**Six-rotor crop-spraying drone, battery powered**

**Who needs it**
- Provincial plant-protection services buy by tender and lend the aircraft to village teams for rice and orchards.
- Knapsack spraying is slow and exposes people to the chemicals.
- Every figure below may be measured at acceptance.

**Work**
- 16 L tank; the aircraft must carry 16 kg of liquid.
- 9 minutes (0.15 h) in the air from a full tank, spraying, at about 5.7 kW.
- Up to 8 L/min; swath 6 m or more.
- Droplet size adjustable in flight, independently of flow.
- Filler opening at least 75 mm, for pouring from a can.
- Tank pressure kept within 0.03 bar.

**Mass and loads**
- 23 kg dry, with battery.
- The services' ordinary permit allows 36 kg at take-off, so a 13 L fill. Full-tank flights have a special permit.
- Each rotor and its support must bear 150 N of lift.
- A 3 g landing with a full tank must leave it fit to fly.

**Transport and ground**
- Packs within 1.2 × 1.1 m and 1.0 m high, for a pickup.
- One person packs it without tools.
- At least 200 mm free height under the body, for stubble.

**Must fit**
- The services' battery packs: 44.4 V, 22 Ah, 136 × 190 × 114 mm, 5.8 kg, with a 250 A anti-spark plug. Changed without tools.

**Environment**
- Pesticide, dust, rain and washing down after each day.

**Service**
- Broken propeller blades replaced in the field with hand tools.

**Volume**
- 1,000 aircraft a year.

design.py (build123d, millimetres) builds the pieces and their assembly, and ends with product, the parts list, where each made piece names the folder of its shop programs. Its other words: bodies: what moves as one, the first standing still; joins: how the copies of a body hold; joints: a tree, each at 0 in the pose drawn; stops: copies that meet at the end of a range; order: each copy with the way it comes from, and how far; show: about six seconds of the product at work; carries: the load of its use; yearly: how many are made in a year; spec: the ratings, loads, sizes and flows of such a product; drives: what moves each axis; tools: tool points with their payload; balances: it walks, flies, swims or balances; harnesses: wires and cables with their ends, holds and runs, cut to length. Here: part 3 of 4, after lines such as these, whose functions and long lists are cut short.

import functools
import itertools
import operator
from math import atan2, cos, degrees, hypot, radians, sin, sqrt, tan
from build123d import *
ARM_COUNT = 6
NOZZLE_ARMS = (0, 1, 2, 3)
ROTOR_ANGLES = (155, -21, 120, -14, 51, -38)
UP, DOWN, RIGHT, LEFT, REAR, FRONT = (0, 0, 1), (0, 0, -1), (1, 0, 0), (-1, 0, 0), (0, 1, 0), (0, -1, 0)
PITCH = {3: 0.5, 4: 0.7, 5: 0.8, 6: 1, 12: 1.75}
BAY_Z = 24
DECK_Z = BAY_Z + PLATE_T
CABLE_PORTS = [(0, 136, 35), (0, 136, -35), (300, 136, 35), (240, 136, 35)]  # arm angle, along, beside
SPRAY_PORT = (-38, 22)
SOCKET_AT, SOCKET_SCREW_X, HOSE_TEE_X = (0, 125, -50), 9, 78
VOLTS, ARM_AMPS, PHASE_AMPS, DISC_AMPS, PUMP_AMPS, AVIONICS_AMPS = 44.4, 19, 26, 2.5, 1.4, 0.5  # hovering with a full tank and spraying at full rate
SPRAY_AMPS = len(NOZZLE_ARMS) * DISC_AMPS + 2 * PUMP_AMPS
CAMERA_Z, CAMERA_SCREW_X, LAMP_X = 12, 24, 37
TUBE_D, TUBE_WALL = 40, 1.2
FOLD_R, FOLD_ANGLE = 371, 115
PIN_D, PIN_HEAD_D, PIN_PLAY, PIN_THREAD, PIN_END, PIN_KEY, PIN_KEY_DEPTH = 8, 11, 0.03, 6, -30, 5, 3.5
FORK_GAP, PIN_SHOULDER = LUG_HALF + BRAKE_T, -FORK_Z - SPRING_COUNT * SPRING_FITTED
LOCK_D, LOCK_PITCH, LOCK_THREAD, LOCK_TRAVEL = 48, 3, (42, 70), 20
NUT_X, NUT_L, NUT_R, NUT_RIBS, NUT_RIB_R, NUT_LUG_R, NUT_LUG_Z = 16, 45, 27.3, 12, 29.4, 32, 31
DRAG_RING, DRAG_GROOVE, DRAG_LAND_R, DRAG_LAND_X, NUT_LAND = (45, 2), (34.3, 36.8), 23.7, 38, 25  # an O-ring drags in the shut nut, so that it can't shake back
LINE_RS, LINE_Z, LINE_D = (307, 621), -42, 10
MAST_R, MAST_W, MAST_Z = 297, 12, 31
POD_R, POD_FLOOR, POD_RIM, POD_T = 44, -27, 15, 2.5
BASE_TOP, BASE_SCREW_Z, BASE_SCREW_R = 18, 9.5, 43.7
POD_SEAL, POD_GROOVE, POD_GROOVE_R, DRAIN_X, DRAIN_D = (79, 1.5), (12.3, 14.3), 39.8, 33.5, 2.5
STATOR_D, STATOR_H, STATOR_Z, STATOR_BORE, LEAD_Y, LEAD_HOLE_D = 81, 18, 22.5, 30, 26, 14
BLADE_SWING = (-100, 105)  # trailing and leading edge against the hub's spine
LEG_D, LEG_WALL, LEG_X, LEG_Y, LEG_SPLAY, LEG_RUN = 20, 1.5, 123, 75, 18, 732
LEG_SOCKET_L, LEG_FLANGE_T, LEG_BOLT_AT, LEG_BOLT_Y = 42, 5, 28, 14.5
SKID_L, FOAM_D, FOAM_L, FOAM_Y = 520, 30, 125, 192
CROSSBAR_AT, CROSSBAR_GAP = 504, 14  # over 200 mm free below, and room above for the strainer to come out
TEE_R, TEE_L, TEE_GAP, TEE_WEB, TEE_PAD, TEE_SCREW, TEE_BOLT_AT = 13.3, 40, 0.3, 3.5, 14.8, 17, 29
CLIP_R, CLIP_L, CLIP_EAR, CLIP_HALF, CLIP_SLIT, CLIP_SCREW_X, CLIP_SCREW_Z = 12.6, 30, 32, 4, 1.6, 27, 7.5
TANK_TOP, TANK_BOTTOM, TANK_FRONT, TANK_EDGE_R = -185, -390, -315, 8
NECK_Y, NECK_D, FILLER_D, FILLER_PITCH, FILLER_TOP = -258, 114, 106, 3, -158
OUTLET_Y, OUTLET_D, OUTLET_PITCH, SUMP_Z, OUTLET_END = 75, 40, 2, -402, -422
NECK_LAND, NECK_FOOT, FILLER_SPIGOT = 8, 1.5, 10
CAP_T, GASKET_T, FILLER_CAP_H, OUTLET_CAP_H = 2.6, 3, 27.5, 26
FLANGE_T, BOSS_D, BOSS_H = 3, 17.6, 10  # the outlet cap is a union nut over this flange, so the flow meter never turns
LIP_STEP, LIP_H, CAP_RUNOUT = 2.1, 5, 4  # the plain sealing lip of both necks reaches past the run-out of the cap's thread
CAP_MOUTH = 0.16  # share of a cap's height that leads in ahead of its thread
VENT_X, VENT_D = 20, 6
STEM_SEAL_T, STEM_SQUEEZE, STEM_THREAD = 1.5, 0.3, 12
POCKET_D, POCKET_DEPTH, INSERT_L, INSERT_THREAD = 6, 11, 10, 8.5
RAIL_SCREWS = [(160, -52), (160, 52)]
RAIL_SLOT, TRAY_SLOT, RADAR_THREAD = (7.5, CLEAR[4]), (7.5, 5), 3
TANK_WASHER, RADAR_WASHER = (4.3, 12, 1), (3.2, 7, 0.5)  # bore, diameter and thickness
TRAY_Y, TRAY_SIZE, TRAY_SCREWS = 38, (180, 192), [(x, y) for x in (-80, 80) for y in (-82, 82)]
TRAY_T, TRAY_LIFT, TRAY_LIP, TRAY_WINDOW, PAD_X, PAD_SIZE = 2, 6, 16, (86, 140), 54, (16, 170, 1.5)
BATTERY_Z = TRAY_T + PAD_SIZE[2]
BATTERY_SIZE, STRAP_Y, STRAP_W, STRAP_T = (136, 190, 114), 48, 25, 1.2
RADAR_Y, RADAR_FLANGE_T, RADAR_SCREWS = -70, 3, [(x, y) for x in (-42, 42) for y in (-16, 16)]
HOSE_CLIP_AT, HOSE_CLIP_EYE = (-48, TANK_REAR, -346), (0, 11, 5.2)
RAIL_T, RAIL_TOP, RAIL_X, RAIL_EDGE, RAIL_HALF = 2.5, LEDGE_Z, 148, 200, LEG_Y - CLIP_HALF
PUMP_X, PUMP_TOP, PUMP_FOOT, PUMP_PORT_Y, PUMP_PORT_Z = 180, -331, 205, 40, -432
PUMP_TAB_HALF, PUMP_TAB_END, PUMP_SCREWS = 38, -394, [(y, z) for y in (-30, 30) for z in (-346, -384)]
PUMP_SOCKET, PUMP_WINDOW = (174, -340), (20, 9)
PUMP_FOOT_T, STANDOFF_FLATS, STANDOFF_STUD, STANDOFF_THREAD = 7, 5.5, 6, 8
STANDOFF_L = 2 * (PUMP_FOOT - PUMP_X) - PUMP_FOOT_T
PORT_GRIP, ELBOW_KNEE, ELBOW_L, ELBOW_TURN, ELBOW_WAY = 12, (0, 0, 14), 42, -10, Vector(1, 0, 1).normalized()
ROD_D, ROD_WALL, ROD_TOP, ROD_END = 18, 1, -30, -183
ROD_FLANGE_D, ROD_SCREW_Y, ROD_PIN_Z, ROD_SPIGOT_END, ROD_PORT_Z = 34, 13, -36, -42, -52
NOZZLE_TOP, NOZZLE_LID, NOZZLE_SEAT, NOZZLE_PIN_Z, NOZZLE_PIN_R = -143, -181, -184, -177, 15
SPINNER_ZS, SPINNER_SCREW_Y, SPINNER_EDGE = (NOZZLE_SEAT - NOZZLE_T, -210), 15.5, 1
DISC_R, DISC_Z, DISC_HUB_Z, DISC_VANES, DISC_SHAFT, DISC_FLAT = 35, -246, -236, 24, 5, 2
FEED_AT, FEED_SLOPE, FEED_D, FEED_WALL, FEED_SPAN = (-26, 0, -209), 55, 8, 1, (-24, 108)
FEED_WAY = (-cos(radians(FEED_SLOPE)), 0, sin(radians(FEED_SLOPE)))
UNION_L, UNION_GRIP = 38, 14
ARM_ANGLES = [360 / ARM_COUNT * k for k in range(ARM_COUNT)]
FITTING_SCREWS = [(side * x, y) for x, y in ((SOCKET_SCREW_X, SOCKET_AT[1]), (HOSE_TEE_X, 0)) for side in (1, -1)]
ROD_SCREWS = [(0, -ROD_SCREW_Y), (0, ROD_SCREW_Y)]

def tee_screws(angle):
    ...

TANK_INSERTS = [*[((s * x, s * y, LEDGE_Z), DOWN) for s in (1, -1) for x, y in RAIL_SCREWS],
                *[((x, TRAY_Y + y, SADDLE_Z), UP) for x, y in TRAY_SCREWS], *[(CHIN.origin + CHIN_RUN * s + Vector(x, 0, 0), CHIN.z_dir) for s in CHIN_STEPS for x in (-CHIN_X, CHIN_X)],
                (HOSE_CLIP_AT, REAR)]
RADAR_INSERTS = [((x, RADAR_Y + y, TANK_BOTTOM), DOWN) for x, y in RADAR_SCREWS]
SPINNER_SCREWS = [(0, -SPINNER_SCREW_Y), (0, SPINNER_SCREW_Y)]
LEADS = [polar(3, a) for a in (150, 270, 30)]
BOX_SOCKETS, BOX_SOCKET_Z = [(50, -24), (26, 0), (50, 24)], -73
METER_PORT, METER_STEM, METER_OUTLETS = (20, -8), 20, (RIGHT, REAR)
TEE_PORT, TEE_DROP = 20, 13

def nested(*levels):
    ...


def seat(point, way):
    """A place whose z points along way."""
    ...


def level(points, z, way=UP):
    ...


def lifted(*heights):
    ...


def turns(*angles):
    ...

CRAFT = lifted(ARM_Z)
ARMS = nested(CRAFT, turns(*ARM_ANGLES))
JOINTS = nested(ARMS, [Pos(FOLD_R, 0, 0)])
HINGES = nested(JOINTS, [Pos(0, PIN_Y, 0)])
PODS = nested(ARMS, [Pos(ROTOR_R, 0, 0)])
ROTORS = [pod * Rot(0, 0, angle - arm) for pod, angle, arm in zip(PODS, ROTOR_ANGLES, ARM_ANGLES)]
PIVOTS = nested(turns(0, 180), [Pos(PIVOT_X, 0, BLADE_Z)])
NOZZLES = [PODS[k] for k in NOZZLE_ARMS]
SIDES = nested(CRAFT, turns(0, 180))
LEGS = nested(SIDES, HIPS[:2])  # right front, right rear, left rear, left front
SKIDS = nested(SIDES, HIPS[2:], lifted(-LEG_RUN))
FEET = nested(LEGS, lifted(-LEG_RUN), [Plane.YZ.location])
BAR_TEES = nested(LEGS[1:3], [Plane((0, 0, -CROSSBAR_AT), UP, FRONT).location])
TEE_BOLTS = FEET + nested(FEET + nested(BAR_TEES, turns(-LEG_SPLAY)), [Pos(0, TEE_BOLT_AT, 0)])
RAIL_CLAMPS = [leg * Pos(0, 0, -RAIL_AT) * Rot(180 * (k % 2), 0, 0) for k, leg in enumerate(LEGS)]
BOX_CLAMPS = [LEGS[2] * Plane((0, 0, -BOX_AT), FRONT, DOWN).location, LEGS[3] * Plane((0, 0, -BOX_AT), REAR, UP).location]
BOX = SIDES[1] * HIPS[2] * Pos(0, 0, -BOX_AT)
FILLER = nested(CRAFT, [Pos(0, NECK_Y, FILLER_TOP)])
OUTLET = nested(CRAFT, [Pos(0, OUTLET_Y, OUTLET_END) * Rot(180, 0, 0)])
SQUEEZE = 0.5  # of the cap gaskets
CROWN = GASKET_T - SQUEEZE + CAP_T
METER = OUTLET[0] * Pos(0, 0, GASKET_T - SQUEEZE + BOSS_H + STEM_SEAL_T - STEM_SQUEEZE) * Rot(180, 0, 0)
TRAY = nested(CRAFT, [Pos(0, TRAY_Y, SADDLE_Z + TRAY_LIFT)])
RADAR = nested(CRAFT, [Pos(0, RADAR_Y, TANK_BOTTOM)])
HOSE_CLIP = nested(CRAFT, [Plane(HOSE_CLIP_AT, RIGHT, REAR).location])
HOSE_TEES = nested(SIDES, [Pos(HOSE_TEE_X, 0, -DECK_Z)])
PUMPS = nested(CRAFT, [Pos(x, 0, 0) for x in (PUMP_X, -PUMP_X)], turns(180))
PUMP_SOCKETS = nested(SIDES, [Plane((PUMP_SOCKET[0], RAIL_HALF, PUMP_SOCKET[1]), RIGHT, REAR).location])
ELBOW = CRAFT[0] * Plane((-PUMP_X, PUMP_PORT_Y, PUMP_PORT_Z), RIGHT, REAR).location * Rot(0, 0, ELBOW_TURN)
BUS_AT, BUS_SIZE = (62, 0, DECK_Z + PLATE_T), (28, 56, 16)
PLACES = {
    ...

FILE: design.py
    "Leg bolt": nested(LEGS, [seat((0, LEG_BOLT_Y, -LEG_BOLT_AT), REAR)]),
    "Skid": SKIDS,
    "Foam sleeve": nested(SKIDS, [Pos(0, y, 0) for y in (-FOAM_Y, FOAM_Y)]),
    "Skid plug": nested(SKIDS, turns(0, 180), [seat((0, SKID_L / 2, 0), REAR)]),
    "Skid tee": nested(FEET, [Rot(0, a, 0) for a in (0, 180)]),
    "Crossbar": nested(CRAFT, [Pos(0, LEG_Y, -DECK_Z - CROSSBAR_AT * cos(radians(LEG_SPLAY)))]),
    "Bar tee A": BAR_TEES,
    "Bar tee B": nested(BAR_TEES, [Rot(0, 180, 0)]),
    "Tee screw": nested(FEET, level(tee_screws(90), TEE_WEB)) + nested(BAR_TEES, level(tee_screws(90 - LEG_SPLAY), TEE_WEB)),
    "Tee nut": nested(FEET, level(tee_screws(90), -TEE_WEB, DOWN)) + nested(BAR_TEES, level(tee_screws(90 - LEG_SPLAY), -TEE_WEB, DOWN)),
    "Tee bolt": nested(TEE_BOLTS, lifted(TEE_PAD)),
    "Tee bolt nut": nested(TEE_BOLTS, [seat((0, 0, -TEE_PAD), DOWN)]),
    "Leg clamp": RAIL_CLAMPS + BOX_CLAMPS,
    "Clamp screw": nested(RAIL_CLAMPS + nested(BOX_CLAMPS, [Pos(0, -RAIL_T, 0)]), [seat((-CLIP_SCREW_X, -CLIP_HALF, z), FRONT) for z in (-CLIP_SCREW_Z, CLIP_SCREW_Z)]),
    "Clamp nut": nested(nested(RAIL_CLAMPS, [Pos(0, RAIL_T, 0)]) + BOX_CLAMPS, [seat((-CLIP_SCREW_X, CLIP_HALF, z), REAR) for z in (-CLIP_SCREW_Z, CLIP_SCREW_Z)]),
    "Tank rail": SIDES,
    "Tank": CRAFT,
    "Filler neck": nested(CRAFT, [Pos(0, NECK_Y, TANK_TOP)]),
    "Outlet neck": nested(CRAFT, [seat((0, OUTLET_Y, SUMP_Z), DOWN)]),
    "Tank insert": nested(CRAFT, [seat(at, way) for at, way in TANK_INSERTS]),
    "Filler cap": nested(FILLER, lifted(CROWN)),
    "Vent valve": nested(FILLER, [Pos(VENT_X, 0, CROWN)]),
    "Filler gasket": nested(FILLER, lifted(-SQUEEZE)),
    "Outlet cap": nested(OUTLET, lifted(CROWN + FLANGE_T)),
    "Outlet flange": nested(OUTLET, lifted(GASKET_T - SQUEEZE)),
    "Outlet gasket": nested(OUTLET, lifted(-SQUEEZE)),
    "Strainer": nested([METER], lifted(STEM_THREAD)),
    "Stem seal": [METER],
    "Flow meter": [METER],
    "Rail washer": nested(SIDES, level(RAIL_SCREWS, RAIL_TOP - RAIL_T, DOWN)),
    "Tank screw": nested(SIDES, level(RAIL_SCREWS, RAIL_TOP - RAIL_T - TANK_WASHER[2], DOWN)),
    "Hose clip": HOSE_CLIP,
    "Clip screw": nested(HOSE_CLIP, lifted(2.4)),
    "Radar": RADAR,
    "Radar insert": nested(CRAFT, [seat(at, way) for at, way in RADAR_INSERTS]),
    "Radar washer": nested(RADAR, level(RADAR_SCREWS, -RADAR_FLANGE_T, DOWN)),
    "Radar screw": nested(RADAR, level(RADAR_SCREWS, -RADAR_FLANGE_T - RADAR_WASHER[2], DOWN)),
    "Battery tray": TRAY,
    "Tray spacer": nested(TRAY, level(TRAY_SCREWS, -TRAY_LIFT)),
    "Tray washer": nested(TRAY, level(TRAY_SCREWS, TRAY_T)),
    "Tray screw": nested(TRAY, level(TRAY_SCREWS, TRAY_T + TANK_WASHER[2])),
    "Battery pad": nested(TRAY, [Pos(x, 0, TRAY_T) for x in (-PAD_X, PAD_X)]),
    "Battery": nested(TRAY, lifted(BATTERY_Z)),
    "Battery strap": nested(TRAY, [Pos(0, y, BATTERY_Z) for y in (-STRAP_Y, STRAP_Y)]),
    "Battery socket": nested(CRAFT, [Pos(0, SOCKET_AT[1], -DECK_Z)]),
    "Hose tee": HOSE_TEES,
    "Fitting screw": nested(CRAFT, level(FITTING_SCREWS, -BAY_Z)),
    "Pump": PUMPS,
    "Pump rotor": PUMPS,
    "Pump standoff": nested(CRAFT, [seat((PUMP_FOOT - STANDOFF_L, y, z), RIGHT) for y, z in PUMP_SCREWS]),
    "Pump screw": nested(SIDES, [seat((PUMP_FOOT + RAIL_T, y, z), RIGHT) for y, z in PUMP_SCREWS]),
    "Pump socket": PUMP_SOCKETS,
    "Pump elbow": [ELBOW],
    "Spray controller": [BOX],
    "Rod mount": NOZZLES,
    "Mount screw": nested(NOZZLES, level(ROD_SCREWS, ROD_TOP, DOWN)),
    "Drop rod": NOZZLES,
    "Rod pin": nested(NOZZLES, [seat((ROD_D / 2, 0, ROD_PIN_Z), RIGHT)]),
    "Nozzle cap": NOZZLES,
    "Nozzle pin": nested(NOZZLES, [seat((NOZZLE_PIN_R, 0, NOZZLE_PIN_Z), RIGHT)]),
    "Nozzle housing": NOZZLES,
    "Disc motor": NOZZLES,
    "Disc rotor": NOZZLES,
    "Disc motor screw": nested(NOZZLES, level(SPINNER_SCREWS, NOZZLE_LID)),
    "Spray disc": NOZZLES,
    "Disc nut": nested(NOZZLES, lifted(DISC_Z)),
    "Feed pipe": nested(NOZZLES, [seat(FEED_AT, FEED_WAY)]),
    "Hose union": nested(NOZZLES, [seat(FEED_AT, FEED_WAY)], lifted(FEED_SPAN[1] - UNION_GRIP)),
}


def thread(male, d, pitch, start, end):
    return {"male": male, "d": d, "pitch": pitch, "from": start, "to": end}


def female(d, start, way, depth):
    return thread(False, d, PITCH[d], start, Vector(start) + Vector(way) * depth)


def neck_thread(d, pitch, length):
    return thread(True, d, pitch, (0, 0, NECK_FOOT + pitch), (0, 0, length - LIP_H - LIP_STEP))


def made(material, finish, **more):
    return dict(material=material, finish=finish, **more)


def bought(name, **more):
    return dict(bought=name, **more)


OXIDE = "blackened steel"
BLACK, ANODISED, ORANGE, NATURAL = "#17181c paint", "#17181c anodised", "#f2481c plastic", "#f4efec plastic"

PIECES = {
    "Lower plate": made("phenolic laminate", "#8c705a plastic"),
    "Deck": made("phenolic laminate", "dark grey plastic"),
    "Access plate": made("phenolic laminate", "dark grey plastic"),
    "Canopy": made("ASA", ORANGE),
    "Side panel": made("ASA", ORANGE),
    "Nose panel": made("ASA", ORANGE),
    "Tail panel": made("ASA", ORANGE),
    "Root saddle": made("aluminium A380", BLACK),
    "Root cap": made("aluminium A380", BLACK),
    "Root seal": made("rubber EPDM", "black rubber"),
    "Distribution board": made("FR4", "black plastic"),
    "Board standoff": bought("nylon spacer 3.2 x 6", finish="black plastic", material="PA6", grams=0.2),
    "Board screw": bought("ISO7380 M3x16 A2", finish=OXIDE),
    "Board nut": bought("ISO10511 M3 stainless"),
    "Foot screw": bought("ISO4762 M3x8 A2 with locking patch", finish=OXIDE),
    "Post screw": bought("ISO7380 M3x10 A2 with locking patch"),
    "Cap screw": bought("ISO4762 M3x20 A2 with locking patch"),
    "Root pin": bought("ISO4762 M3x10 A2 with locking patch"),
    "Stop screw": bought("ISO4762 M3x10 A2 with locking patch"),
    "Panel screw": bought("TAPPING 2.9x9.5 A2", finish=OXIDE),
    "Deck nut": bought("CLINCH M3"),
    "Access screw": bought("ISO7380 M3x8 A2 with locking patch"),
    "Canopy screw": bought("ISO4762 M3x8 A2 with locking patch", finish=OXIDE),
    "Grommet": bought("rubber grommet 13 x 16 x 3", finish="black rubber", material="rubber", grams=1),
    "Main grommet": bought("rubber grommet 29 x 32 x 3", finish="black rubber", material="rubber", grams=2),
    "Pillar": bought("aluminium hexagon pillar M4 x 48", finish="aluminium", material="aluminium 6061-T6", grams=4, threads=[female(4, (0, 0, 0), UP, 14), female(4, (0, 0, 2 * BAY_Z), DOWN, 14)]),
    "Pillar screw": bought("ISO7380 M4x10 A2 with locking patch"),
    "Camera": bought("FPV camera with two lamps 12 V 6 W", finish="black plastic", material="ABS", grams=55, threads=[female(3, (x, 0, 0), UP, 8) for x in (-CAMERA_SCREW_X, CAMERA_SCREW_X)]),
    "Camera lamp": bought("FPV camera with two lamps 12 V 6 W", finish="white plastic", material="PC", grams=3),
    "Camera lens": bought("FPV camera with two lamps 12 V 6 W", finish="#141c30 plastic", material="glass", grams=4),
    "Camera screw": bought("ISO7380 M3x8 A2 with locking patch"),
    "Flight controller": bought("agricultural flight controller with gyros and barometer 5 V 3 W", finish="dark grey paint", material="aluminium 6061-T6", grams=87),
    "Bus hub": bought("CAN bus hub 5 V", finish="black plastic", material="ABS", grams=30),
    "Power module": bought("power module 60 V in, 5 V 3 A and 12 V 2 A out, with battery voltage sense", finish=BLACK, material="aluminium 6061-T6", grams=45),
    "Receiver": bought("2.4 GHz radio and video link 12 V 3 W", finish="grey paint", material="aluminium 6061-T6", grams=40),
    "Inner tube": made("aluminium 6061-T6", ANODISED),
    "Outer tube": made("aluminium 6061-T6", ANODISED),
    "Inner knuckle": made("aluminium A380", BLACK),
    "Outer knuckle": made("aluminium A380", BLACK, threads=[thread(True, LOCK_D, LOCK_PITCH, (LOCK_THREAD[0], 0, 0), (LOCK_THREAD[1], 0, 0))]),
    "Lock nut": made("aluminium 6061-T6", ANODISED, threads=[thread(False, LOCK_D, LOCK_PITCH, (0, 0, NUT_LAND), (0, 0, NUT_L))]),
    "Drag ring": bought("ORING {}x{}".format(*DRAG_RING), finish="black rubber", material="rubber NBR"),
    "Hinge pin": made("stainless steel 303", "stainless steel", threads=[thread(True, PIN_THREAD, PITCH[PIN_THREAD], (0, 0, PIN_END), (0, 0, PIN_SHOULDER - 1.5))]),
    "Friction washer": bought("phenolic friction washer 8.2 x 17 x 1", finish="#4a3426 plastic", material="phenolic laminate", grams=0.25),
    "Disc spring": bought("stainless disc spring DIN 2093 A 16 x 8.2 x 0.9, 1.25 high when free", finish=OXIDE, material="stainless spring steel 301", grams=1),
    "Hinge washer": bought("ISO7089 M6 stainless", finish=OXIDE),
    "Hinge nut": bought("ISO7040 M6 stainless", finish=OXIDE),
    "Joint collar": made("aluminium A380", BLACK),
    "Cross screw": bought("ISO7380 M5x10 A2 with locking patch", finish="stainless steel"),
    "Collar screw": bought("ISO4762 M3x12 A2 with locking patch", finish=OXIDE),
    "Mast collar": made("aluminium A380", BLACK),
    "Mast screw": bought("ISO4762 M3x12 A2 with locking patch", finish=OXIDE),
    "Satellite mast": bought("GNSS receiver with compass on its mast 5 V", finish=BLACK, material="aluminium 6061-T6", grams=12, threads=[thread(True, 5, PITCH[5], (0, 0, 0), (0, 0, -7))]),
    "Satellite puck": bought("GNSS receiver with compass on its mast 5 V", finish="white plastic", material="ASA", grams=40),
    "Antenna": bought("2.4 GHz whip antenna with M5 stud", finish="black plastic", material="ABS", grams=15, threads=[thread(True, 5, PITCH[5], (0, 0, 0), (0, 0, -7))]),
    "Line hanger": bought("double-loop cable tie with spacer", finish="black plastic", material="PA6", grams=1.5, flexible=True),
    "Pod": made("aluminium A380", BLACK),
    "Loom bush": bought("rubber strain relief bush for 10 mm cable in a 16 mm hole", finish="black rubber", material="rubber", grams=2),
    "Pod cap": made("aluminium 6063-T6", ANODISED),
    "Pod screw": bought("ISO4762 M3x12 A2 with locking patch", finish=OXIDE),
    "Pod pin": bought("ISO7380 M3x6 A2 with locking patch", finish=OXIDE),
    "Lamp lens": made("PC", "#19e08a plastic"),
    "Motor controller": made("FR4", "green plastic"),
    "Thermal pad": bought("self-adhesive thermal gap pad 24 x 34 x 4.5", finish="grey rubber", material="silicone", grams=9),
    "Controller screw": bought("ISO7380 M3x6 A2 with locking patch"),
    "Motor base": made("aluminium A380", BLACK),
    "Pod seal": bought("ORING {}x{}".format(*POD_SEAL), finish="black rubber", material="rubber NBR"),
    "Lead seal": bought("three-hole silicone sealing grommet for a 14 mm hole", finish="black rubber", material="silicone", grams=1),
    "Preload washer": bought("bearing preload wave washer 19 x 23.5 x 0.25, 2.7 high when free", finish="steel", material="stainless spring steel 301", grams=0.3, flexible=True),
    "Base screw": bought("ISO10642 M3x8 A2 with locking and sealing patch", finish=OXIDE),
    "Bearing outer": bought("BEARING 6901"),
    "Bearing inner": bought("BEARING 6901"),
    "Stator": bought("frameless outrunner motor 8118, 100 rpm/V, 48 V, 1200 W rated", finish="copper", material="electrical steel M270-35A", grams=370),
    "Magnet ring": bought("frameless outrunner motor 8118, 100 rpm/V, 48 V, 1200 W rated", finish=BLACK, material="mild steel S235", grams=118),
    "Bell": made("aluminium A380", BLACK),
    "Motor shaft": made("stainless steel 303", "stainless steel"),
    "Bearing spacer": made("aluminium 6061-T6", "aluminium"),
    "Shaft retainer": made("stainless steel 304", "stainless steel"),
    "Shaft screw": bought("ISO7380 M5x10 A2 with locking patch"),
    "Hub": made("aluminium 6061-T6", ANODISED),
    "Hub screw": bought("ISO4762 M4x10 A2 with locking patch", finish=OXIDE),
    "Hub plate": made("aluminium 6061-T6", ANODISED),
    "Blade washer": bought("nylon friction washer 10.2 x 24 x 1", finish="dark grey plastic", material="PA6", grams=0.4),
    "Wave washer": bought("stainless wave washer 10.5 x 21 x 0.4, 1.5 high when free", finish="stainless steel", material="stainless spring steel 301", grams=0.8, flexible=True),
    "Blade CCW": made("PA6-GF30", "#24242a plastic"),
    "Blade CW": made("PA6-GF30", "#24242a plastic"),
    "Blade screw": bought("ISO4762 M5x16 A2 with locking patch", finish=OXIDE),
    "Leg socket": made("aluminium A380", BLACK),
    "Socket screw": bought("ISO4762 M4x16 A2 with locking patch", finish=OXIDE),
    "Leg": made("aluminium 6061-T6", ANODISED),
    "Leg bolt": bought("ISO4762 M4x30 A2 with locking patch", finish=OXIDE),
    "Skid": made("aluminium 6061-T6", ANODISED),
    "Foam sleeve": made("foam", "#3a302e rubber"),
    "Skid plug": bought("rubber end plug for 20 x 1.5 tube", finish="black rubber", material="rubber", grams=5),
    "Skid tee": made("PA6-GF30", "black plastic"),
    "Crossbar": made("aluminium 6061-T6", ANODISED),
    "Bar tee A": made("PA6-GF30", "black plastic"),
    "Bar tee B": made("PA6-GF30", "black plastic"),
    "Tee screw": bought("ISO4762 M3x12 A2", finish=OXIDE),
    "Tee nut": bought("ISO10511 M3 stainless", finish=OXIDE),
    "Tee bolt": bought("ISO4762 M3x35 A2", finish=OXIDE),
    "Tee bolt nut": bought("ISO10511 M3 stainless", finish=OXIDE),
    "Leg clamp": made("aluminium 6063-T6", ANODISED),
    "Clamp screw": bought("ISO4762 M4x16 A2", finish=OXIDE),
    "Clamp nut": bought("ISO10511 M4 stainless", finish=OXIDE),
    "Tank rail": made("aluminium 5052-H32", ANODISED),
    "Tank": made("HDPE", NATURAL),
    "Filler neck": made("HDPE", NATURAL, threads=[neck_thread(FILLER_D, FILLER_PITCH, FILLER_TOP - TANK_TOP)]),
    "Outlet neck": made("HDPE", NATURAL, threads=[neck_thread(OUTLET_D, OUTLET_PITCH, SUMP_Z - OUTLET_END)]),
    "Tank insert": bought("closed-end stainless heat-set insert M4 x 10, knurled to 6.4 for a 6 mm hole", finish=OXIDE, material="stainless steel 303", grams=1.5, threads=[female(4, (0, 0, 0), DOWN, INSERT_THREAD)]),
    "Filler cap": made("PP", "#1673e0 plastic", threads=[thread(False, FILLER_D, FILLER_PITCH, (0, 0, (CAP_MOUTH - 1) * FILLER_CAP_H), (0, 0, -CAP_T - CAP_RUNOUT))]),
    "Vent valve": bought("silicone duckbill and umbrella two-way vent valve 0.03 bar for a 6 mm hole", finish="white rubber", material="silicone", grams=0.4),
    "Filler gasket": made("silicone", "white rubber"),
    "Outlet cap": made("PP", "#eee4da plastic", threads=[thread(False, OUTLET_D, OUTLET_PITCH, (0, 0, (CAP_MOUTH - 1) * OUTLET_CAP_H), (0, 0, -CAP_T - CAP_RUNOUT))]),
    "Outlet flange": made("acetal (POM)", "#eee4da plastic"),
    "Outlet gasket": made("silicone", "white rubber"),
    "Strainer": bought("50 mesh push-on strainer 16 x 35", finish="stainless steel", material="PP", grams=4),
    "Stem seal": bought("silicone sealing washer 12 x 17 x 1.5", finish="white rubber", material="silicone", grams=0.2),
    "Flow meter": bought("turbine flow meter 5 V with M12 stem and two 8 mm push-in outlets", finish="black plastic", material="acetal (POM)", grams=30, threads=[thread(True, 12, PITCH[12], (0, 0, 0), (0, 0, STEM_THREAD))]),
    "Rail washer": bought("large washer ISO 7093 A2, 4.3 x 12 x 1", finish=OXIDE, material="stainless steel 304", grams=0.8),
    "Tank screw": bought("ISO4762 M4x10 A2 with locking patch", finish=OXIDE),
    "Hose clip": bought("nylon P-clip for 8 mm hose", finish="black plastic", material="PA6", grams=0.8),
    "Clip screw": bought("ISO4762 M4x10 A2 with locking patch", finish=OXIDE),
    "Radar": bought("24 GHz terrain radar 5 V 1.5 W", finish="black plastic", material="ASA", grams=95),
    "Radar insert": bought("closed-end stainless heat-set insert M3 x 10, knurled to 6.4 for a 6 mm hole", finish=OXIDE, material="stainless steel 303", grams=1.8, threads=[female(RADAR_THREAD, (0, 0, 0), DOWN, INSERT_THREAD)]),
    "Radar washer": bought("ISO7089 M3 stainless", finish=OXIDE),
    "Radar screw": bought("ISO4762 M3x10 A2 with locking patch", finish=OXIDE),
    "Battery tray": made("aluminium 5052-H32", ANODISED),
    "Tray spacer": bought("aluminium spacer 4.3 x 12 x 6", finish="aluminium", material="aluminium 6061-T6", grams=1.6),
    "Tray washer": bought("large washer ISO 7093 A2, 4.3 x 12 x 1", finish=OXIDE, material="stainless steel 304", grams=0.8),
    "Tray screw": bought("ISO7380 M4x16 A2 with locking patch"),
    "Battery pad": bought("self-adhesive rubber strip 16 x 170 x 1.5", finish="black rubber", material="rubber", grams=5),
    "Battery": bought("hard-case 12S lithium polymer battery 44.4 V 22 Ah 25 C with 250 A slow fuse, protection board and thermistor", finish="#565c6c plastic", material="ABS", grams=5800),
    "Battery strap": bought("hook-and-loop strap 25 x 600", finish="black rubber", material="fabric", grams=14, flexible=True),
    "Battery socket": bought("QS12 anti-spark socket 250 A, 350 A peak, in its holder", finish="black plastic", material="PA6", grams=45, threads=[female(3, (x, 0, 0), DOWN, 7) for x in (-SOCKET_SCREW_X, SOCKET_SCREW_X)]),
    "Hose tee": bought("push-in reducing tee 8-6-6 with mounting boss", finish="black plastic", material="acetal (POM)", grams=12, threads=[female(3, (0, 0, 0), DOWN, 7)]),
    "Fitting screw": bought("ISO7380 M3x8 A2 with locking patch"),
    "Pump": bought("brushless diaphragm pump with motor and relief valve 48 V 60 W 5 L/min", finish="black plastic", material="PA6-GF30", grams=300, threads=[female(3, (PUMP_FOOT - PUMP_X, y, z), LEFT, PUMP_FOOT_T) for y, z in PUMP_SCREWS]),
    "Pump rotor": bought("brushless diaphragm pump with motor and relief valve 48 V 60 W 5 L/min", finish="steel", material="stainless steel 420", grams=90),
    "Pump standoff": bought(f"aluminium hexagon standoff M3 x {STANDOFF_L}, male-female, with locking patch", finish=ANODISED, material="aluminium 6061-T6", grams=3,
                            threads=[thread(True, 3, PITCH[3], (0, 0, 0), (0, 0, -STANDOFF_STUD)), female(3, (0, 0, STANDOFF_L), DOWN, STANDOFF_THREAD)]),
    "Pump screw": bought("ISO7380 M3x8 A2 with locking patch", finish=OXIDE),
    "Pump socket": bought("XT60 panel socket", finish="#e8a820 plastic", material="PA6", grams=6),
    "Pump elbow": bought("push-in stem elbow 8 mm, 45 degrees", finish="#1c2440 plastic", material="acetal (POM)", grams=9),
    "Spray controller": bought("potted spray controller 48 V 15 A for two pumps and four disc motors", finish="#14409a paint", material="aluminium 6063-T6", grams=420),
    "Rod mount": made("aluminium 6061-T6", ANODISED),
    "Mount screw": bought("ISO7380 M3x8 A2 with locking patch", finish=OXIDE),
    "Drop rod": made("aluminium 6061-T6", ANODISED),
    "Rod pin": bought("ISO7380 M3x8 A2 with locking patch", finish=OXIDE),
    "Nozzle cap": made("PA6-GF30", "black plastic"),
    "Nozzle pin": bought("TAPPING 2.9x9.5 A2", finish=OXIDE),
    "Nozzle housing": made("PA6-GF30", "black plastic"),
    "Disc motor": bought("sealed brushless motor 48 V 100 W 20000 rpm with two bearings and lip seal", finish=BLACK, material="aluminium 6061-T6", grams=85, threads=[female(3, (x, y, SPINNER_ZS[0]), DOWN, 6.5) for x, y in SPINNER_SCREWS]),
    "Disc rotor": bought("sealed brushless motor 48 V 100 W 20000 rpm with two bearings and lip seal", finish="stainless steel", material="stainless steel 420", grams=33, threads=[thread(True, 4, PITCH[4], (0, 0, DISC_Z + 1), (0, 0, DISC_Z - 6))]),
    "Disc motor screw": bought("ISO4762 M3x10 A2 with locking patch", finish=OXIDE),
    "Spray disc": made("acetal (POM)", "#3a2c2c plastic"),
    "Disc nut": made("aluminium 6061-T6", "#8a6a60 anodised"),
    "Feed pipe": made("PA6", "black plastic"),
    "Hose union": bought("push-in reducing union 8-6 with anti-drip check valve 0.5 bar", finish="#1c2440 plastic", material="acetal (POM)", grams=8),  # drawn open
}


def every(*names):
    return [f"{name}-{k + 1}" for name in names for k in range(len(PLACES[name]))]


def share(k, count, *names):
    """The k-th of count equal shares of each name's copies."""
    return [copy for name in names for copy in every(name)[k * len(PLACES[name]) // count:(k + 1) * len(PLACES[name]) // count]]


def paired(name, holder, how):
    holders = every(holder) if isinstance(holder, str) else holder
    return [[copy, other, how] for k, other in enumerate(holders) for copy in share(k, len(holders), name)]


def point(frame, *at):
    return [round(v, 3) for v in (frame * Pos(*at)).position]


def way(frame, direction):
    return [round(v, 6) for v in (frame * Pos(*direction)).position - frame.position]


def put(copies, direction=UP, travel=40, frame=Pos()):
    return {"put": copies, "from": way(frame, direction), "travel": travel}


def driven(copies, travel=40):
    """Steps that bring each copy in along its own z."""
    ways = {}
    for copy in copies:
        name, _, number = copy.rpartition("-")
        ways.setdefault((name, *way(PLACES[name][int(number) - 1], UP)), []).append(copy)
    return [put(group, key[1:], travel) for key, group in ways.items()]


def group(name, first, *steps):
    return {"group": name, "steps": [{"put": first}, *steps]}


def blades(k):
    return share(k // 2, 3, "Blade CW" if k % 2 else "Blade CCW")


def pod_steps(k):
    """Pod, controller, loom and motor are soldered, varnished over the joints, sealed and run up as one unit on the bench."""
    own = functools.partial(share, k, ARM_COUNT)
    lower, upper = (share(2 * k + end, 2 * ARM_COUNT, "Bearing outer", "Bearing inner") for end in (0, 1))
    return [
        group(f"bell {k + 1}", own("Bell"), put(own("Motor shaft"), UP, 50), put(own("Magnet ring"), DOWN), put(upper, DOWN), put(own("Bearing spacer"), DOWN)),
        group(f"motor {k + 1}", own("Motor base"), put(own("Lead seal")), put(own("Pod seal"), DOWN), put(own("Stator")), put(lower, DOWN), put(own("Preload washer")),
              put([f"@bell {k + 1}"], UP, 50), put(own("Shaft retainer"), DOWN), *driven(own("Shaft screw"))),
        group(f"pod {k + 1}", own("Pod"), put(own("Loom bush"), LEFT, 70, ARMS[k]), put(own("Lamp lens"), DOWN), put(own("Thermal pad"), UP, 60), put(own("Motor controller"), UP, 60),
              *driven(own("Controller screw"), 60), put([f"@motor {k + 1}"]), *driven(own("Base screw")))]


def arm_steps(k):
    own, arm = functools.partial(share, k, ARM_COUNT), ARMS[k]
    inner, outer = (functools.partial(share, 2 * k + end, 2 * ARM_COUNT) for end in (0, 1))
    mast = [put([f"Mast collar-{k // 5 + 1}"], LEFT, 230, arm), *driven([f"Mast screw-{k // 5 + 1}"])] if k in (0, 5) else []
    hinge = [put(own("Hinge pin"), UP, 60), *[put([spring], DOWN) for spring in own("Disc spring")], *driven(own("Hinge washer", "Hinge nut"))]
    return [
        *pod_steps(k),
        group(f"outer arm {k + 1}", own("Outer knuckle"), put(own("Drag ring"), RIGHT, 80, arm), put(own("Lock nut"), RIGHT, 100, arm), put(outer("Joint collar"), RIGHT, 40, arm),
              put(own("Outer tube"), RIGHT, 80, arm), *driven(outer("Cross screw", "Collar screw")), put([f"@pod {k + 1}"], RIGHT, 70, arm), put(own("Pod cap"), UP, 60), *driven(own("Pod screw", "Pod pin"), 60)),
        group(f"arm {k + 1}", own("Inner knuckle"), put(inner("Joint collar"), LEFT, 40, arm), put(own("Inner tube"), LEFT, 80, arm), *driven(inner("Cross screw", "Collar screw")), *mast,
              put(own("Root seal"), LEFT, 100, arm), put(own("Friction washer"), REAR, 30, arm), put([f"@outer arm {k + 1}"], RIGHT, 60, arm), *hinge),
        put([f"@arm {k + 1}"], RIGHT, 120, arm), put(own("Root cap")), *driven(own("Cap screw"))]


def nozzle_steps(k):
    own = functools.partial(share, k, len(NOZZLE_ARMS))
    return [
        group(f"nozzle {k + 1}", own("Nozzle housing"), put(own("Disc motor", "Disc rotor"), DOWN, 70), put(own("Nozzle cap")), *driven(own("Disc motor screw"), 60), *driven(own("Feed pipe", "Hose union")),
              put(own("Spray disc"), DOWN), put(own("Disc nut"), DOWN), put(own("Drop rod"), UP, 60), *driven(own("Nozzle pin"))),
        put([f"@nozzle {k + 1}"], DOWN), *driven(own("Rod pin"))]


def gear_steps(side):
    own, leg = functools.partial(share, side, 2), LEGS[2 * side]
    clamps = [every("Leg clamp")[4:]] * side + [every("Leg clamp")[2 * side:2 * side + 2]]
    return [put(own("Leg"), DOWN, 70, leg), *driven(own("Leg bolt")), *[put(pair, DOWN, 650, leg) for pair in clamps],
            put(own("Skid tee")[1::2], LEFT, 40, leg), put(own("Skid"), RIGHT, 40, leg), put(own("Skid tee")[::2], RIGHT, 40, leg),
            *[put([sleeve], end, 150, leg) for sleeve, end in zip(own("Foam sleeve"), (FRONT, REAR))]]


ORDER = [
    {"put": ["Lower plate-1"]}, put([*every("Grommet")[:4], "Main grommet-1"]), put(every("Root saddle")), *driven(every("Foot screw")),
    put(every("Battery socket", "Hose tee"), DOWN), *driven(every("Fitting screw"), 60),
    put(every("Board standoff"), UP, 60), put(["Distribution board-1"], UP, 60), *driven(every("Board screw", "Board nut"), 60),
    group("nose", ["Nose panel-1"], put(every("Camera", "Camera lamp", "Camera lens"), FRONT), *driven(every("Camera screw"))),
    put(["@nose"], UP, 70), put(every("Side panel", "Tail panel"), UP, 70), *driven(every("Panel screw")),
    put(every("Pillar"), UP, 70), put(every("Leg socket"), DOWN), *driven(every("Socket screw"), 60),
    *[step for k in range(ARM_COUNT) for step in arm_steps(k)],
    group("deck", ["Deck-1"], *driven(every("Deck nut")), put(every("Grommet")[4:])), put(["@deck"]), *driven(every("Post screw", "Pillar screw", "Stop screw", "Root pin")),
    *gear_steps(0), *gear_steps(1), *driven(every("Skid plug")),
    *driven(["Bar tee A-1", "Bar tee B-2"]), put(["Crossbar-1"], REAR), *driven(["Bar tee B-1", "Bar tee A-2"]), *driven(every("Tee screw", "Tee nut", "Tee bolt", "Tee bolt nut")),
    put(every("Tank rail"), DOWN, 60), put(["Spray controller-1"], RIGHT, 40, BOX), *driven(every("Clamp screw", "Clamp nut")), *driven(every("Pump socket")),
    group("outlet", ["Outlet cap-1"], put(["Outlet flange-1"]), put(["Outlet gasket-1"]), put(["Stem seal-1"], DOWN), put(["Flow meter-1"], DOWN), put(["Strainer-1"])),
    group("tank", ["Tank-1"], *driven(every("Tank insert", "Radar insert", "Filler neck", "Outlet neck")), put(["@outlet"], DOWN, 60), put(["Radar-1"], DOWN), put(every("Tray spacer"), UP, 70),
          put(["Battery tray-1"], UP, 70), *driven(every("Radar washer", "Radar screw", "Tray washer", "Tray screw", "Battery pad", "Hose clip", "Clip screw"))),
    {"put": ["@tank"], "path": [[0, 0, 32], [0, -520, 0]]}, *driven(every("Rail washer", "Tank screw")),
    group("right pump", share(0, 2, "Pump", "Pump rotor"), *driven(every("Pump standoff"))),
    put(["@right pump"], DOWN, 100), put(share(1, 2, "Pump", "Pump rotor"), DOWN, 100), *driven(every("Pump elbow", "Pump screw")),
    put(every("Satellite mast", "Satellite puck")), put(["Antenna-1"]), put(every("Rod mount"), DOWN), *driven(every("Mount screw")),
    *[step for k in range(len(NOZZLE_ARMS)) for step in nozzle_steps(k)], {"put": every("Line hanger"), "in_place": "tied"},
    put(["Access plate-1"]), *driven(every("Access screw")), put(every("Flight controller", "Bus hub", "Power module", "Receiver")),
    put(["Canopy-1"], UP, 60), *driven(every("Canopy screw"), 60),
    put(every("Hub")), *driven(every("Hub screw")), put(every("Blade washer")[::2]), put(every("Blade CCW", "Blade CW")), put(every("Blade washer")[1::2]),
    put(every("Wave washer")), put(every("Hub plate")), *driven(every("Blade screw")),
    group("filler", ["Filler cap-1"], put(["Filler gasket-1"], DOWN), put(["Vent valve-1"])), put(["@filler"]),
    {"put": ["Battery-1"], "path": [[0, 0, TRAY_LIP], [0, 280, 0]]}, {"put": every("Battery strap"), "in_place": "wound"},
]

BODIES = {"frame": ["Lower plate-1"], "filler cap": ["Filler cap-1", "Filler gasket-1", "Vent valve-1"]}
AXES = [{"name": "filler", "type": "screw", "on": "frame", "moves": "filler cap", "at": point(FILLER[0]), "axis": UP, "pitch": FILLER_PITCH, "range": [0, 2520], "comes_out": True}]
STOPS, DRIVES = [], []
UNLOCKED = 360 * LOCK_TRAVEL / LOCK_PITCH


def stowed(k):
    """Joint values that lay both blades of a rotor back along its arm."""
    turn = (ARM_ANGLES[k] + 90 - ROTOR_ANGLES[k] + 180) % 360 - 180
    return {f"rotor {k + 1}": turn, f"blade {k + 1}a": 90, f"blade {k + 1}b": -90}


# The arms fold together: each reaches its stop only once the next has made way.
for k in range(ARM_COUNT):
    n, own, after = k + 1, functools.partial(share, k, ARM_COUNT), (k + 1) % ARM_COUNT
    BODIES[f"arm {n}"] = own("Outer tube", "Outer knuckle", "Drag ring", "Pod", "Loom bush", "Pod cap", "Pod screw", "Pod pin", "Lamp lens", "Motor controller", "Thermal pad", "Controller screw", "Motor base", "Base screw", "Bearing outer", "Stator")
    BODIES[f"arm {n}"] += own("Pod seal", "Lead seal", "Preload washer") + share(2 * k + 1, 2 * ARM_COUNT, "Joint collar", "Cross screw", "Collar screw")
    BODIES[f"nut {n}"] = own("Lock nut")
    BODIES[f"rotor {n}"] = own("Bell", "Magnet ring", "Motor shaft", "Shaft retainer", "Shaft screw", "Bearing inner", "Bearing spacer", "Hub", "Hub screw", "Hub plate", "Blade washer", "Wave washer", "Blade screw")
    AXES += [
        {"name": f"fold {n}", "type": "hinge", "on": "frame", "moves": f"arm {n}", "at": point(HINGES[k]), "axis": UP, "range": [0, FOLD_ANGLE], "holds_by": own("Lock nut", "Inner knuckle"),
         "after": {f"lock {n}": UNLOCKED, f"lock {after + 1}": UNLOCKED, **stowed(k), **stowed(after), **stowed((k + 2) % ARM_COUNT), f"fold {after + 1}": 88}},
        {"name": f"lock {n}", "type": "screw", "on": f"arm {n}", "moves": f"nut {n}", "at": point(JOINTS[k], LOCK_THREAD[0], 0, 0), "axis": way(ARMS[k], RIGHT), "pitch": LOCK_PITCH, "range": [0, UNLOCKED],
         "holds_by": own("Drag ring", "Lock nut")},
        {"name": f"rotor {n}", "type": "hinge", "on": f"arm {n}", "moves": f"rotor {n}", "at": point(PODS[k], 0, 0, STATOR_Z), "axis": UP}]
    STOPS += [{"joint": f"fold {n}", "at": angle, "between": own("Outer knuckle", "Inner knuckle")} for angle in (0, FOLD_ANGLE)]
    DRIVES.append({"joint": f"rotor {n}", "by": own("Stator", "Magnet ring"), "rated": 2.5, "peak": 5, "speed": 4600 * 6})  # on a full battery
    for letter, blade, pivot, washer in zip("ab", blades(k), PIVOTS, own("Blade washer")[1::2]):
        BODIES[f"blade {n}{letter}"] = [blade]
        AXES.append({"name": f"blade {n}{letter}", "type": "hinge", "on": f"rotor {n}", "moves": f"blade {n}{letter}", "at": point(ROTORS[k] * pivot), "axis": UP,
                     "range": sorted(a * (-1) ** k for a in BLADE_SWING), "holds_by": [washer, blade]})

for k in NOZZLE_ARMS:
    n, own = k + 1, functools.partial(share, k, len(NOZZLE_ARMS))
    BODIES[f"arm {n}"] += own("Rod mount", "Mount screw", "Drop rod", "Rod pin", "Nozzle cap", "Nozzle pin", "Nozzle housing", "Disc motor", "Disc motor screw", "Feed pipe", "Hose union") + own("Line hanger")[1:]
    BODIES[f"disc {n}"] = own("Spray disc", "Disc rotor", "Disc nut")
    AXES.append({"name": f"disc {n}", "type": "hinge", "on": f"arm {n}", "moves": f"disc {n}", "at": point(PODS[k], 0, 0, SPINNER_ZS[1]), "axis": UP})
    DRIVES.append({"joint": f"disc {n}", "by": own("Disc motor", "Disc rotor"), "rated": 0.045, "peak": 0.15, "speed": 20000 * 6})

for k in range(2):
    BODIES[f"pump {k + 1}"] = share(k, 2, "Pump rotor")
    AXES.append({"name": f"pump {k + 1}", "type": "hinge", "on": "frame", "moves": f"pump {k + 1}", "at": point(SIDES[k], PUMP_X, 0, PUMP_TOP - 56), "axis": UP})
    DRIVES.append({"joint": f"pump {k + 1}", "by": share(k, 2, "Pump", "Pump rotor"), "rated": 0.13, "peak": 0.2, "speed": 3500 * 6})

JOINS = [
    *paired("Deck nut", "Deck", "press"),
    *paired("Grommet", ["Lower plate-1", "Deck-1"], "snap"), *paired("Main grommet", "Lower plate", "snap"), *paired("Loom bush", "Pod", "snap"), *paired("Vent valve", "Filler cap", "snap"),
    *paired("Root cap", "Inner tube", "clamp"), *paired("Root seal", "Inner tube", "press"), *paired("Lead seal", "Motor base", "snap"),
    *paired("Joint collar", [f"{end} knuckle-{k + 1}" for k in range(ARM_COUNT) for end in ("Inner", "Outer")], "clamp"),
    *paired("Mast collar", ["Inner tube-1", "Inner tube-6"], "clamp"), *paired("Line hanger", [f"{end} tube-{k + 1}" for k in NOZZLE_ARMS for end in ("Inner", "Outer")], "tie"),
    *paired("Pod cap", "Outer tube", "clamp"), *paired("Lamp lens", "Pod", "glue"), *paired("Thermal pad", "Pod", "glue"),
    *[[bearing, base, "glue"] for bearing, base in zip(every("Bearing outer")[::2], every("Motor base"))], *paired("Stator", "Motor base", "glue"),  # retaining compound
    *paired("Motor shaft", "Bell", "press"), *paired("Magnet ring", "Bell", "press"),
    *paired("Magnet ring", "Bell", "glue"),  # the short spigot centres the ring; retaining compound on spigot and shoulder carries the torque
    *paired("Bar tee A", ["Leg-2", "Leg-3"], "clamp"), *paired("Leg clamp", [*every("Leg"), "Leg-3", "Leg-4"], "clamp"),
    *paired("Foam sleeve", "Skid", "press"), *paired("Skid plug", "Skid", "press"),
    *paired("Filler neck", "Tank", "weld"), *paired("Outlet neck", "Tank", "weld"),  # spin welds
    # The inserts are melted into moulded pockets over their whole length, and not moulded in
    *paired("Tank insert", "Tank", "press"), *paired("Radar insert", "Tank", "press"),  # their knurls are drawn plain
    *paired("Strainer", "Flow meter", "press"), *paired("Hose union", "Feed pipe", "press"), ["Pump elbow-1", "Pump-2", "press"],  # the stem's barb and the push-in collets are drawn plain
    *paired("Filler gasket", "Filler cap", "press"), *paired("Pump socket", "Tank rail", "glue"), *paired("Battery pad", "Battery tray", "glue"),
    *paired("Feed pipe", "Nozzle housing", "glue"),  # epoxy on primed faces; it also fills the pocket between the hood's top and its web
    *paired("Battery strap", "Battery", "tie"), *paired("Battery strap", "Battery tray", "tie"),  # closed by hook and loop
    # The avionics sit on double-sided foam tape
    *[[module, "Access plate-1", "glue"] for module in every("Flight controller", "Bus hub")], *[[module, "Deck-1", "glue"] for module in every("Power module", "Receiver")],
]


def running(rotor_turns, spray_turns):
    return {**{f"rotor {k + 1}": 360 * rotor_turns * (-1) ** k for k in range(ARM_COUNT)},
            **{f"disc {k + 1}": -720 * spray_turns for k in NOZZLE_ARMS}, "pump 1": 360 * spray_turns, "pump 2": 360 * spray_turns}


def all_arms(joint, value):
    return {f"{joint} {k + 1}": value for k in range(ARM_COUNT)}


STOWED = {joint: value + running(5, 0).get(joint, 0) for k in range(ARM_COUNT) for joint, value in stowed(k).items()}
SHOW = [
    {"light": True, "seconds": 0.2}, {"move": running(1, 0), "seconds": 0.8, "steady": True}, {"move": running(5, 4), "seconds": 2.4, "steady": True},
    {"move": {**STOWED, **all_arms("lock", UNLOCKED)}, "seconds": 1}, {"move": all_arms("fold", FOLD_ANGLE), "seconds": 1.4}, {"move": all_arms("fold", 0), "seconds": 1.2},
    {"move": {**dict.fromkeys(STOWED, 0), **running(5, 4), **all_arms("lock", 0)}, "seconds": 0.8},
]

# ---- Wiring and plumbing
# 44.4 V, 127 A with a full tank and 330 A for seconds: battery with its fuse, anti-spark socket (pulled to cut all drives), distribution board. From there:
#   19 A to each motor controller by its arm loom, and on to the stator by the phase leads; the controller limits them to 52 A, and also lights the arm's lamp
#   12.8 A, fused at 20 A, to the spray controller, which drives both pumps and the four disc motors
#   0.5 A, fused at 2 A, to the power module, which reports the battery's voltage to the flight controller for its warning, return and landing
# 5 V, 3 A: power module to the flight controller, and by the CAN hub to satellite receiver, radar and flow meter
# 12 V, 2 A: power module to the radio link, and on to the camera and its lamps
# The flight controller sends six throttle lines and the sprayer's CAN pair through the distribution board.

BODY, MAIN_BOARD = CRAFT[0], "Distribution board-1"
PHASES = (("U", "blue"), ("V", "yellow"), ("W", "orange"))
BUS_CORES = (("+5V", "red", 0.3), ("CANH", "white", 0.05), ("CANL", "yellow", 0.05), ("GND", "black", 0.3))


def socket(on, by, at, out, frame=BODY, row=None, **more):
    return {"on": on, "by": by, "at": point(frame, *at), "out": way(frame, out), **({"row": way(frame, row)} if row else {}), **more}


def pads(ref, board=MAIN_BOARD, **more):
    return {"board": board, "ref": ref, **more}


def hold(frame, at, along, **more):
    return {"at": point(frame, *at), "along": way(frame, along), **more}


def leg_tie(k, x, y, down, along=UP):
    return hold(LEGS[k], (x, y, -down), along, tie=f"Leg-{k + 1}")


def led(*points, frame=BODY):
    return [point(frame, *p) for p in points]


def lead(name, after, a, b, via, wires=(), cable=None, holds=(), cover=None):
    """A harness of one run from a to b. wires: net, pin at a, pin at b, size or colour, amps."""
    harness = {"name": name, "after": after, "ends": {"a": a, "b": b}, "holds": dict(holds), "runs": [{"via": ["a", *via, "b"], **({"cover": cover} if cover else {})}]}
    if cable:
        return {**harness, "cables": [jacketed(*cable, "a", "b", wires)]}
    return {**harness, "wires": [[net, f"a.{p}", f"b.{q}", size, amps] for net, p, q, size, amps in wires]}


def jacketed(kind, d, start, end, cores=()):
    return {"kind": kind, "d": d, "from": start, "to": end, **({"cores": [[net, str(p), str(q), colour, amps] for net, p, q, colour, amps in cores]} if cores else {})}


def straight(cores, size=""):
    return [(net, k + 1, k + 1, f"{size} {colour}".strip(), amps) for k, (net, colour, amps) in enumerate(cores)]


def pair(plus, amps, size="", minus="GND"):
    return straight(((minus, "black", amps), (plus, "red", amps)), size)


def arm_loom(k):
    arm, pod, controller = ARMS[k], PODS[k], f"Motor controller-{k + 1}"
    return {"name": f"Arm loom {k + 1}", "after": controller,
            "ends": {"power": pads(f"J{11 + k}", after=f"@arm {k + 1}"), "throttle": pads(f"J{21 + k}", after=f"@arm {k + 1}"), "supply": pads("J1", controller, out=UP), "signal": pads("J2", controller, out=UP)},
            "holds": {"root": hold(arm, (112, 2, -11), RIGHT), "tip": hold(PLACES["Loom bush"][k], (0, 0, 3), UP, by=f"Loom bush-{k + 1}")},
            "runs": [["power", 35, "root"], ["throttle", 70, "root"], ["tip", 28, "supply"], ["tip", 27, "signal"],
                     {"via": ["root", 698, *led((200, 11, 0), (290, -11, 0), (FOLD_R, 11, 0), (470, -11, 0), (560, 11, 0), (650, -11, 0), frame=arm), "tip"], "cover": "braid"}],
            "wires": [["GND", "power.1", "supply.1", "AWG12 silicone black", ARM_AMPS], ["VBAT", "power.2", "supply.2", "AWG12 silicone red", ARM_AMPS],
                      [f"PWM{k + 1}>PWM", "throttle.1", "signal.1", "AWG26 silicone white", 0.01], ["GND>PWM_RETURN", "throttle.2", "signal.2", "AWG26 silicone black", 0.01]]}


def phase_leads(k):
    pod = PODS[k]
    winding = socket(f"Stator-{k + 1}", "lead", (0, LEAD_Y, STATOR_Z), DOWN, pod, RIGHT, pins={str(pin): point(pod, x, LEAD_Y + y, STATOR_Z) for pin, (x, y, _) in enumerate(LEADS, 1)})
    phases = straight([(phase, colour, PHASE_AMPS) for phase, colour in PHASES], "AWG12 silicone")
    via = [80, *led((6, -10, 2), (-9, -6, 0), (-11, 12, -5), (-3, 24, 0), frame=pod), "seal", 6]
    seal = hold(pod, (0, LEAD_Y, (POD_RIM + BASE_TOP) / 2), UP, by=f"Lead seal-{k + 1}")
    return lead(f"Phase leads {k + 1}", f"Stator-{k + 1}", pads("J3", f"Motor controller-{k + 1}", out=UP), winding, via, phases, holds={"seal": seal})


def box_socket(k, by, **more):
    return socket("Spray controller-1", by, (*BOX_SOCKETS[k], BOX_SOCKET_Z), DOWN, BOX, **more)


def disc_plug(k, out, mates):
    return {"body": f"arm {k + 1}", "by": "M8 3", "at": point(PODS[k], -105, 0, LINE_Z), "out": way(PODS[k], out), "mates": mates, "fitted_in_place": True}


def disc_lead(k):
    n, pod = k + 1, PODS[k]
    return lead(f"Disc lead {n}", f"@nozzle {n}", socket(f"Disc motor-{n}", "lead", (0, 0, SPINNER_ZS[0]), UP, pod, pitch=1.2), disc_plug(k, RIGHT, f"Spray loom.disc{n}"),
                [208, *led((0, 0, -120), (2, 0, -72), (-ROD_D / 2, 0, ROD_PORT_Z), (-40, 0, -46), frame=pod)], straight([(f"DISC{n}{phase}", colour, DISC_AMPS) for phase, colour in PHASES]), ("3x0.25 cable", 4.2), cover="braid")


def spray_loom():
    """From the spray controller to the four discs and the right pump, with the four arm hoses."""
    ends = {"box": box_socket(0, "M17 14", fitted_in_place=True), "pump": socket("Pump socket-1", "XT60", (0, 0, 8), UP, PUMP_SOCKETS[0], RIGHT)}
    holds = {"low": leg_tie(2, 16.5, 0, 185), "left": leg_tie(2, 16.5, 0, 85), "thigh": leg_tie(1, 12.5, 0, 130), "knee": leg_tie(1, 12.5, 0, 270)}
    for name, side in (("right", 0), ("across", 1)):
        holds[name] = hold(HOSE_TEES[side], (TEE_PORT - 5, 0, -TEE_DROP - 12), RIGHT, tie=f"Hose tee-{side + 1}")
    runs = [{"via": ["box", 175, *led((46, -34, -150), (34, -58, -162), (19, -75, -125), frame=BOX), "low", 102, "left"], "cover": "braid"},
            {"via": ["left", 140, *led((-152, 55, -62), (-128, 12, -53)), "across", 188, "right"], "cover": "braid"},
            ["right", 165, *led((130, 10, -58), (164, 62, -100)), "thigh", 141, "knee", 165, *led((228, 100, -325), (205, 130, -342), (178, 118, -340)), "pump"]]
    cables = [jacketed("2x0.75 cable", 5, "box", "pump", [("PUMP1-", 13, 1, "black", PUMP_AMPS), ("PUMP1+", 14, 2, "red", PUMP_AMPS)])]
    for k in NOZZLE_ARMS:
        n, arm, side = k + 1, ARMS[k], k // 2
        tee, union, disc, inner, outer = (f"{name}{n}" for name in ("tee", "union", "disc", "inner", "outer"))
        port = (RIGHT, REAR, FRONT, RIGHT)[k]
        ends[tee] = socket(f"Hose tee-{side + 1}", "fitting", Vector(port) * TEE_PORT + (0, 0, -TEE_DROP), port, HOSE_TEES[side])
        ends[union] = socket(f"Hose union-{n}", "fitting", (0, 0, UNION_L), UP, PLACES["Hose union"][k])
        ends[disc] = disc_plug(k, LEFT, f"Disc lead {n}.b")
        for name, r, hanger in zip((inner, outer), LINE_RS, share(k, len(NOZZLE_ARMS), "Line hanger")):
            holds[name] = hold(arm, (r, 0, LINE_Z), RIGHT, by=hanger)
        cable = ([218], [325, *led((140, 10, -48), (172, 75, -46), (140, 200, -46))], [235], [205])[k]
        runs += [[("right", "left")[side], *cable, inner], {"via": [tee, 212 if port == RIGHT else 266, inner], "cover": "braid"},
                 {"via": [inner, 330, *led((465, 0, -76), frame=arm), outer], "cover": "braid"}, [outer, 120, union], [outer, 59, disc]]
        cables += [jacketed("clear PU hose", 6, tee, union),
                   jacketed("3x0.25 cable", 4.2, "box", disc, [(f"DISC{n}{phase}", 3 * k + p + 1, p + 1, colour, DISC_AMPS) for p, (phase, colour) in enumerate(PHASES)])]
    return {"name": "Spray loom", "after": "Line hanger-8", "ends": ends, "holds": holds, "runs": runs, "cables": cables}


def pump_lead(side):
    """The left pump's lead runs straight to its socket; the right one's is turned back and bonded to its motor on the bench."""
    n, (x, z), over, fitted = side + 1, PUMP_SOCKET, PUMP_TOP + 2, "Pump screw-8"
    motor = socket(f"Pump-{n}", "lead", (x - PUMP_X, 21.2, z), REAR, PUMPS[side], RIGHT, pitch=2.5)
    pins = socket(f"Pump socket-{n}", "solder", (0, 0, -8), DOWN, PUMP_SOCKETS[side], RIGHT, pitch=7.2)
    wires = pair(f"PUMP{n}+", PUMP_AMPS, "AWG20 silicone", f"PUMP{n}-")
    if side:
        return lead(f"Pump lead {n}", fitted, motor, pins, [43], wires)
    return lead(f"Pump lead {n}", "Pump standoff-4", motor, pins | {"after": fitted}, [85, *led((181, -44, -337), (169, -36, PUMP_TOP)), "bond", 70], wires,
                holds={"bond": hold(BODY, (x, 0, over), REAR, by="glue", on=f"Pump-{n}")})

def pump_lines(side):
    n, s, leg = side + 1, (1, -1)[side], 3 * side
    hose, pump = ("clear PU hose", 8), f"Pump-{n}"
    ports = [socket(pump, "fitting", (0, out[1] * PUMP_PORT_Y, PUMP_PORT_Z), out, PUMPS[side]) for out in (FRONT, REAR)]  # inlet, outlet
    if side:
        ports[0] = socket("Pump elbow-1", "fitting", ELBOW_WAY * ELBOW_L + ELBOW_KNEE, ELBOW_WAY, ELBOW)
    meter = socket("Flow meter-1", "fitting", Vector(METER_OUTLETS[side]) * METER_PORT[0] + (0, 0, METER_PORT[1]), METER_OUTLETS[side], METER)
    suction = ([205, *led((90, 84, -446), (155, 92, -434))], [170, *led((0, 150, -428), (-8, 177, -385)), "clip", 168, *led((-84, 172, -380), (-112, 128, -412))])[side]
    clips = {"clip": hold(HOSE_CLIP[0], HOSE_CLIP_EYE, LEFT, by="Hose clip-1")} if side else {}
    tee = socket(f"Hose tee-{n}", "fitting", (s * HOSE_TEE_X, -TEE_PORT, -DECK_Z - TEE_DROP), FRONT)
    return [lead(f"Suction hose {n}", "Pump screw-8", meter, ports[0], suction, cable=hose, holds=clips, cover=("braid", None)[side]),
            lead(f"Pressure hose {n}", "Pump screw-8", ports[1], tee, [215, *led((s * 190, -90, -415), (s * 208, -104, -340)), "low", 91, "high", 230, *led((s * 125, -98, -85), (s * 84, -66, -45))], cable=hose,
                 holds={"low": leg_tie(leg, -4, -13.5 * s, 255), "high": leg_tie(leg, -4, -13.5 * s, 165)}), pump_lead(side)]


def mast_lead(name, k, mast, end, last, cable, cores=()):
    """Down from a mast, along the side of its arm, and up through both plates."""
    arm, (_, x, y) = ARMS[k], CABLE_PORTS[0]
    via = [85, *led((MAST_R - 8, 26, 30), frame=arm), "tie", 282, *led((205, 30, -38), (x + 22, y, -58), (x, y, -32), (x, y, 20), frame=arm), *led(*last)]
    return lead(name, "Receiver-1", socket(mast, "lead", (MAST_R, 4, MAST_Z + 14), REAR, arm, pitch=1), end, via, cores, cable,
                {"tie": hold(arm, (250, (TUBE_D + cable[1]) / 2, 0), LEFT, tie=f"Inner tube-{k + 1}")})


def hub_socket(y):
    return socket("Bus hub-1", "JST GH 4", (BUS_AT[0] + BUS_SIZE[0] / 2, y, 41), RIGHT, row=REAR, keyed="all sockets of the hub are one bus")


def sensor_loom():
    _, x, y = CABLE_PORTS[1]
    return {"name": "Sensor loom", "after": "Receiver-1",
            "ends": {"radar": socket("Radar-1", "lead", (35.5, 0, -20), RIGHT, RADAR[0], pitch=1), "meter": socket("Flow meter-1", "lead", (0, -12, -9), FRONT, METER, pitch=1), "a": hub_socket(-20), "b": hub_socket(-9)},
            "holds": {"low": leg_tie(0, 6, 12, 280), "middle": leg_tie(0, 6, 12, 190), "high": leg_tie(0, 6, 12, 100), "fork": hold(BODY, (112, -24, 44), (-0.9, 0.4, 0))},
            "runs": [["radar", 275, *led((100, -62, -412), (165, -55, -392), (214, -55, -368)), "low"], ["meter", 380, *led((35, 35, -458), (105, 0, -456), (150, -44, -415), (212, -48, -378)), "low"],
                     {"via": ["low", 91, "middle", 91, "high", 192, *led((x, y, -40), (x, y, 20)), "fork"], "cover": "ties"}, ["fork", 34, "a"], ["fork", 38, "b"]],
            "cables": [jacketed("4x0.14 twisted pair cable", 3.9, start, end, straight(BUS_CORES)) for start, end in (("radar", "a"), ("meter", "b"))]}


def spray_feed():
    """Soldered to the board on the bench; its plug goes on once it is threaded and tied."""
    later = {"after": "Pump screw-8"}
    return {"name": "Spray feed", "after": MAIN_BOARD,
            "ends": {"power": pads("J2", out=DOWN), "bus": pads("J3", out=DOWN), "box": box_socket(2, "M17 4", fitted_in_place=True, **later)},
            "holds": {"fork": hold(BODY, (*SPRAY_PORT, -40), DOWN), "high": leg_tie(3, 14, 0, 85) | later, "low": leg_tie(3, 14, 0, 185) | later},
            "runs": [["power", 22, "fork"], ["bus", 22, "fork"],
                     {"via": ["fork", 205, *led((-55, 8, -70), (-130, -42, -64)), "high", 102, "low", 190, *led((15, 75, -125), (32, 58, -170), (47, 32, -155), frame=BOX), "box"], "cover": "braid"}],
            "wires": [["GND", "power.1", "box.1", "AWG14 silicone black", SPRAY_AMPS], ["SPRAY", "power.2", "box.2", "AWG14 silicone red", SPRAY_AMPS]],
            "cables": [jacketed("2x0.25 twisted pair", 2.4, "bus", "box", [("CANL", 1, 3, "yellow", 0.05), ("CANH", 2, 4, "white", 0.05)])]}
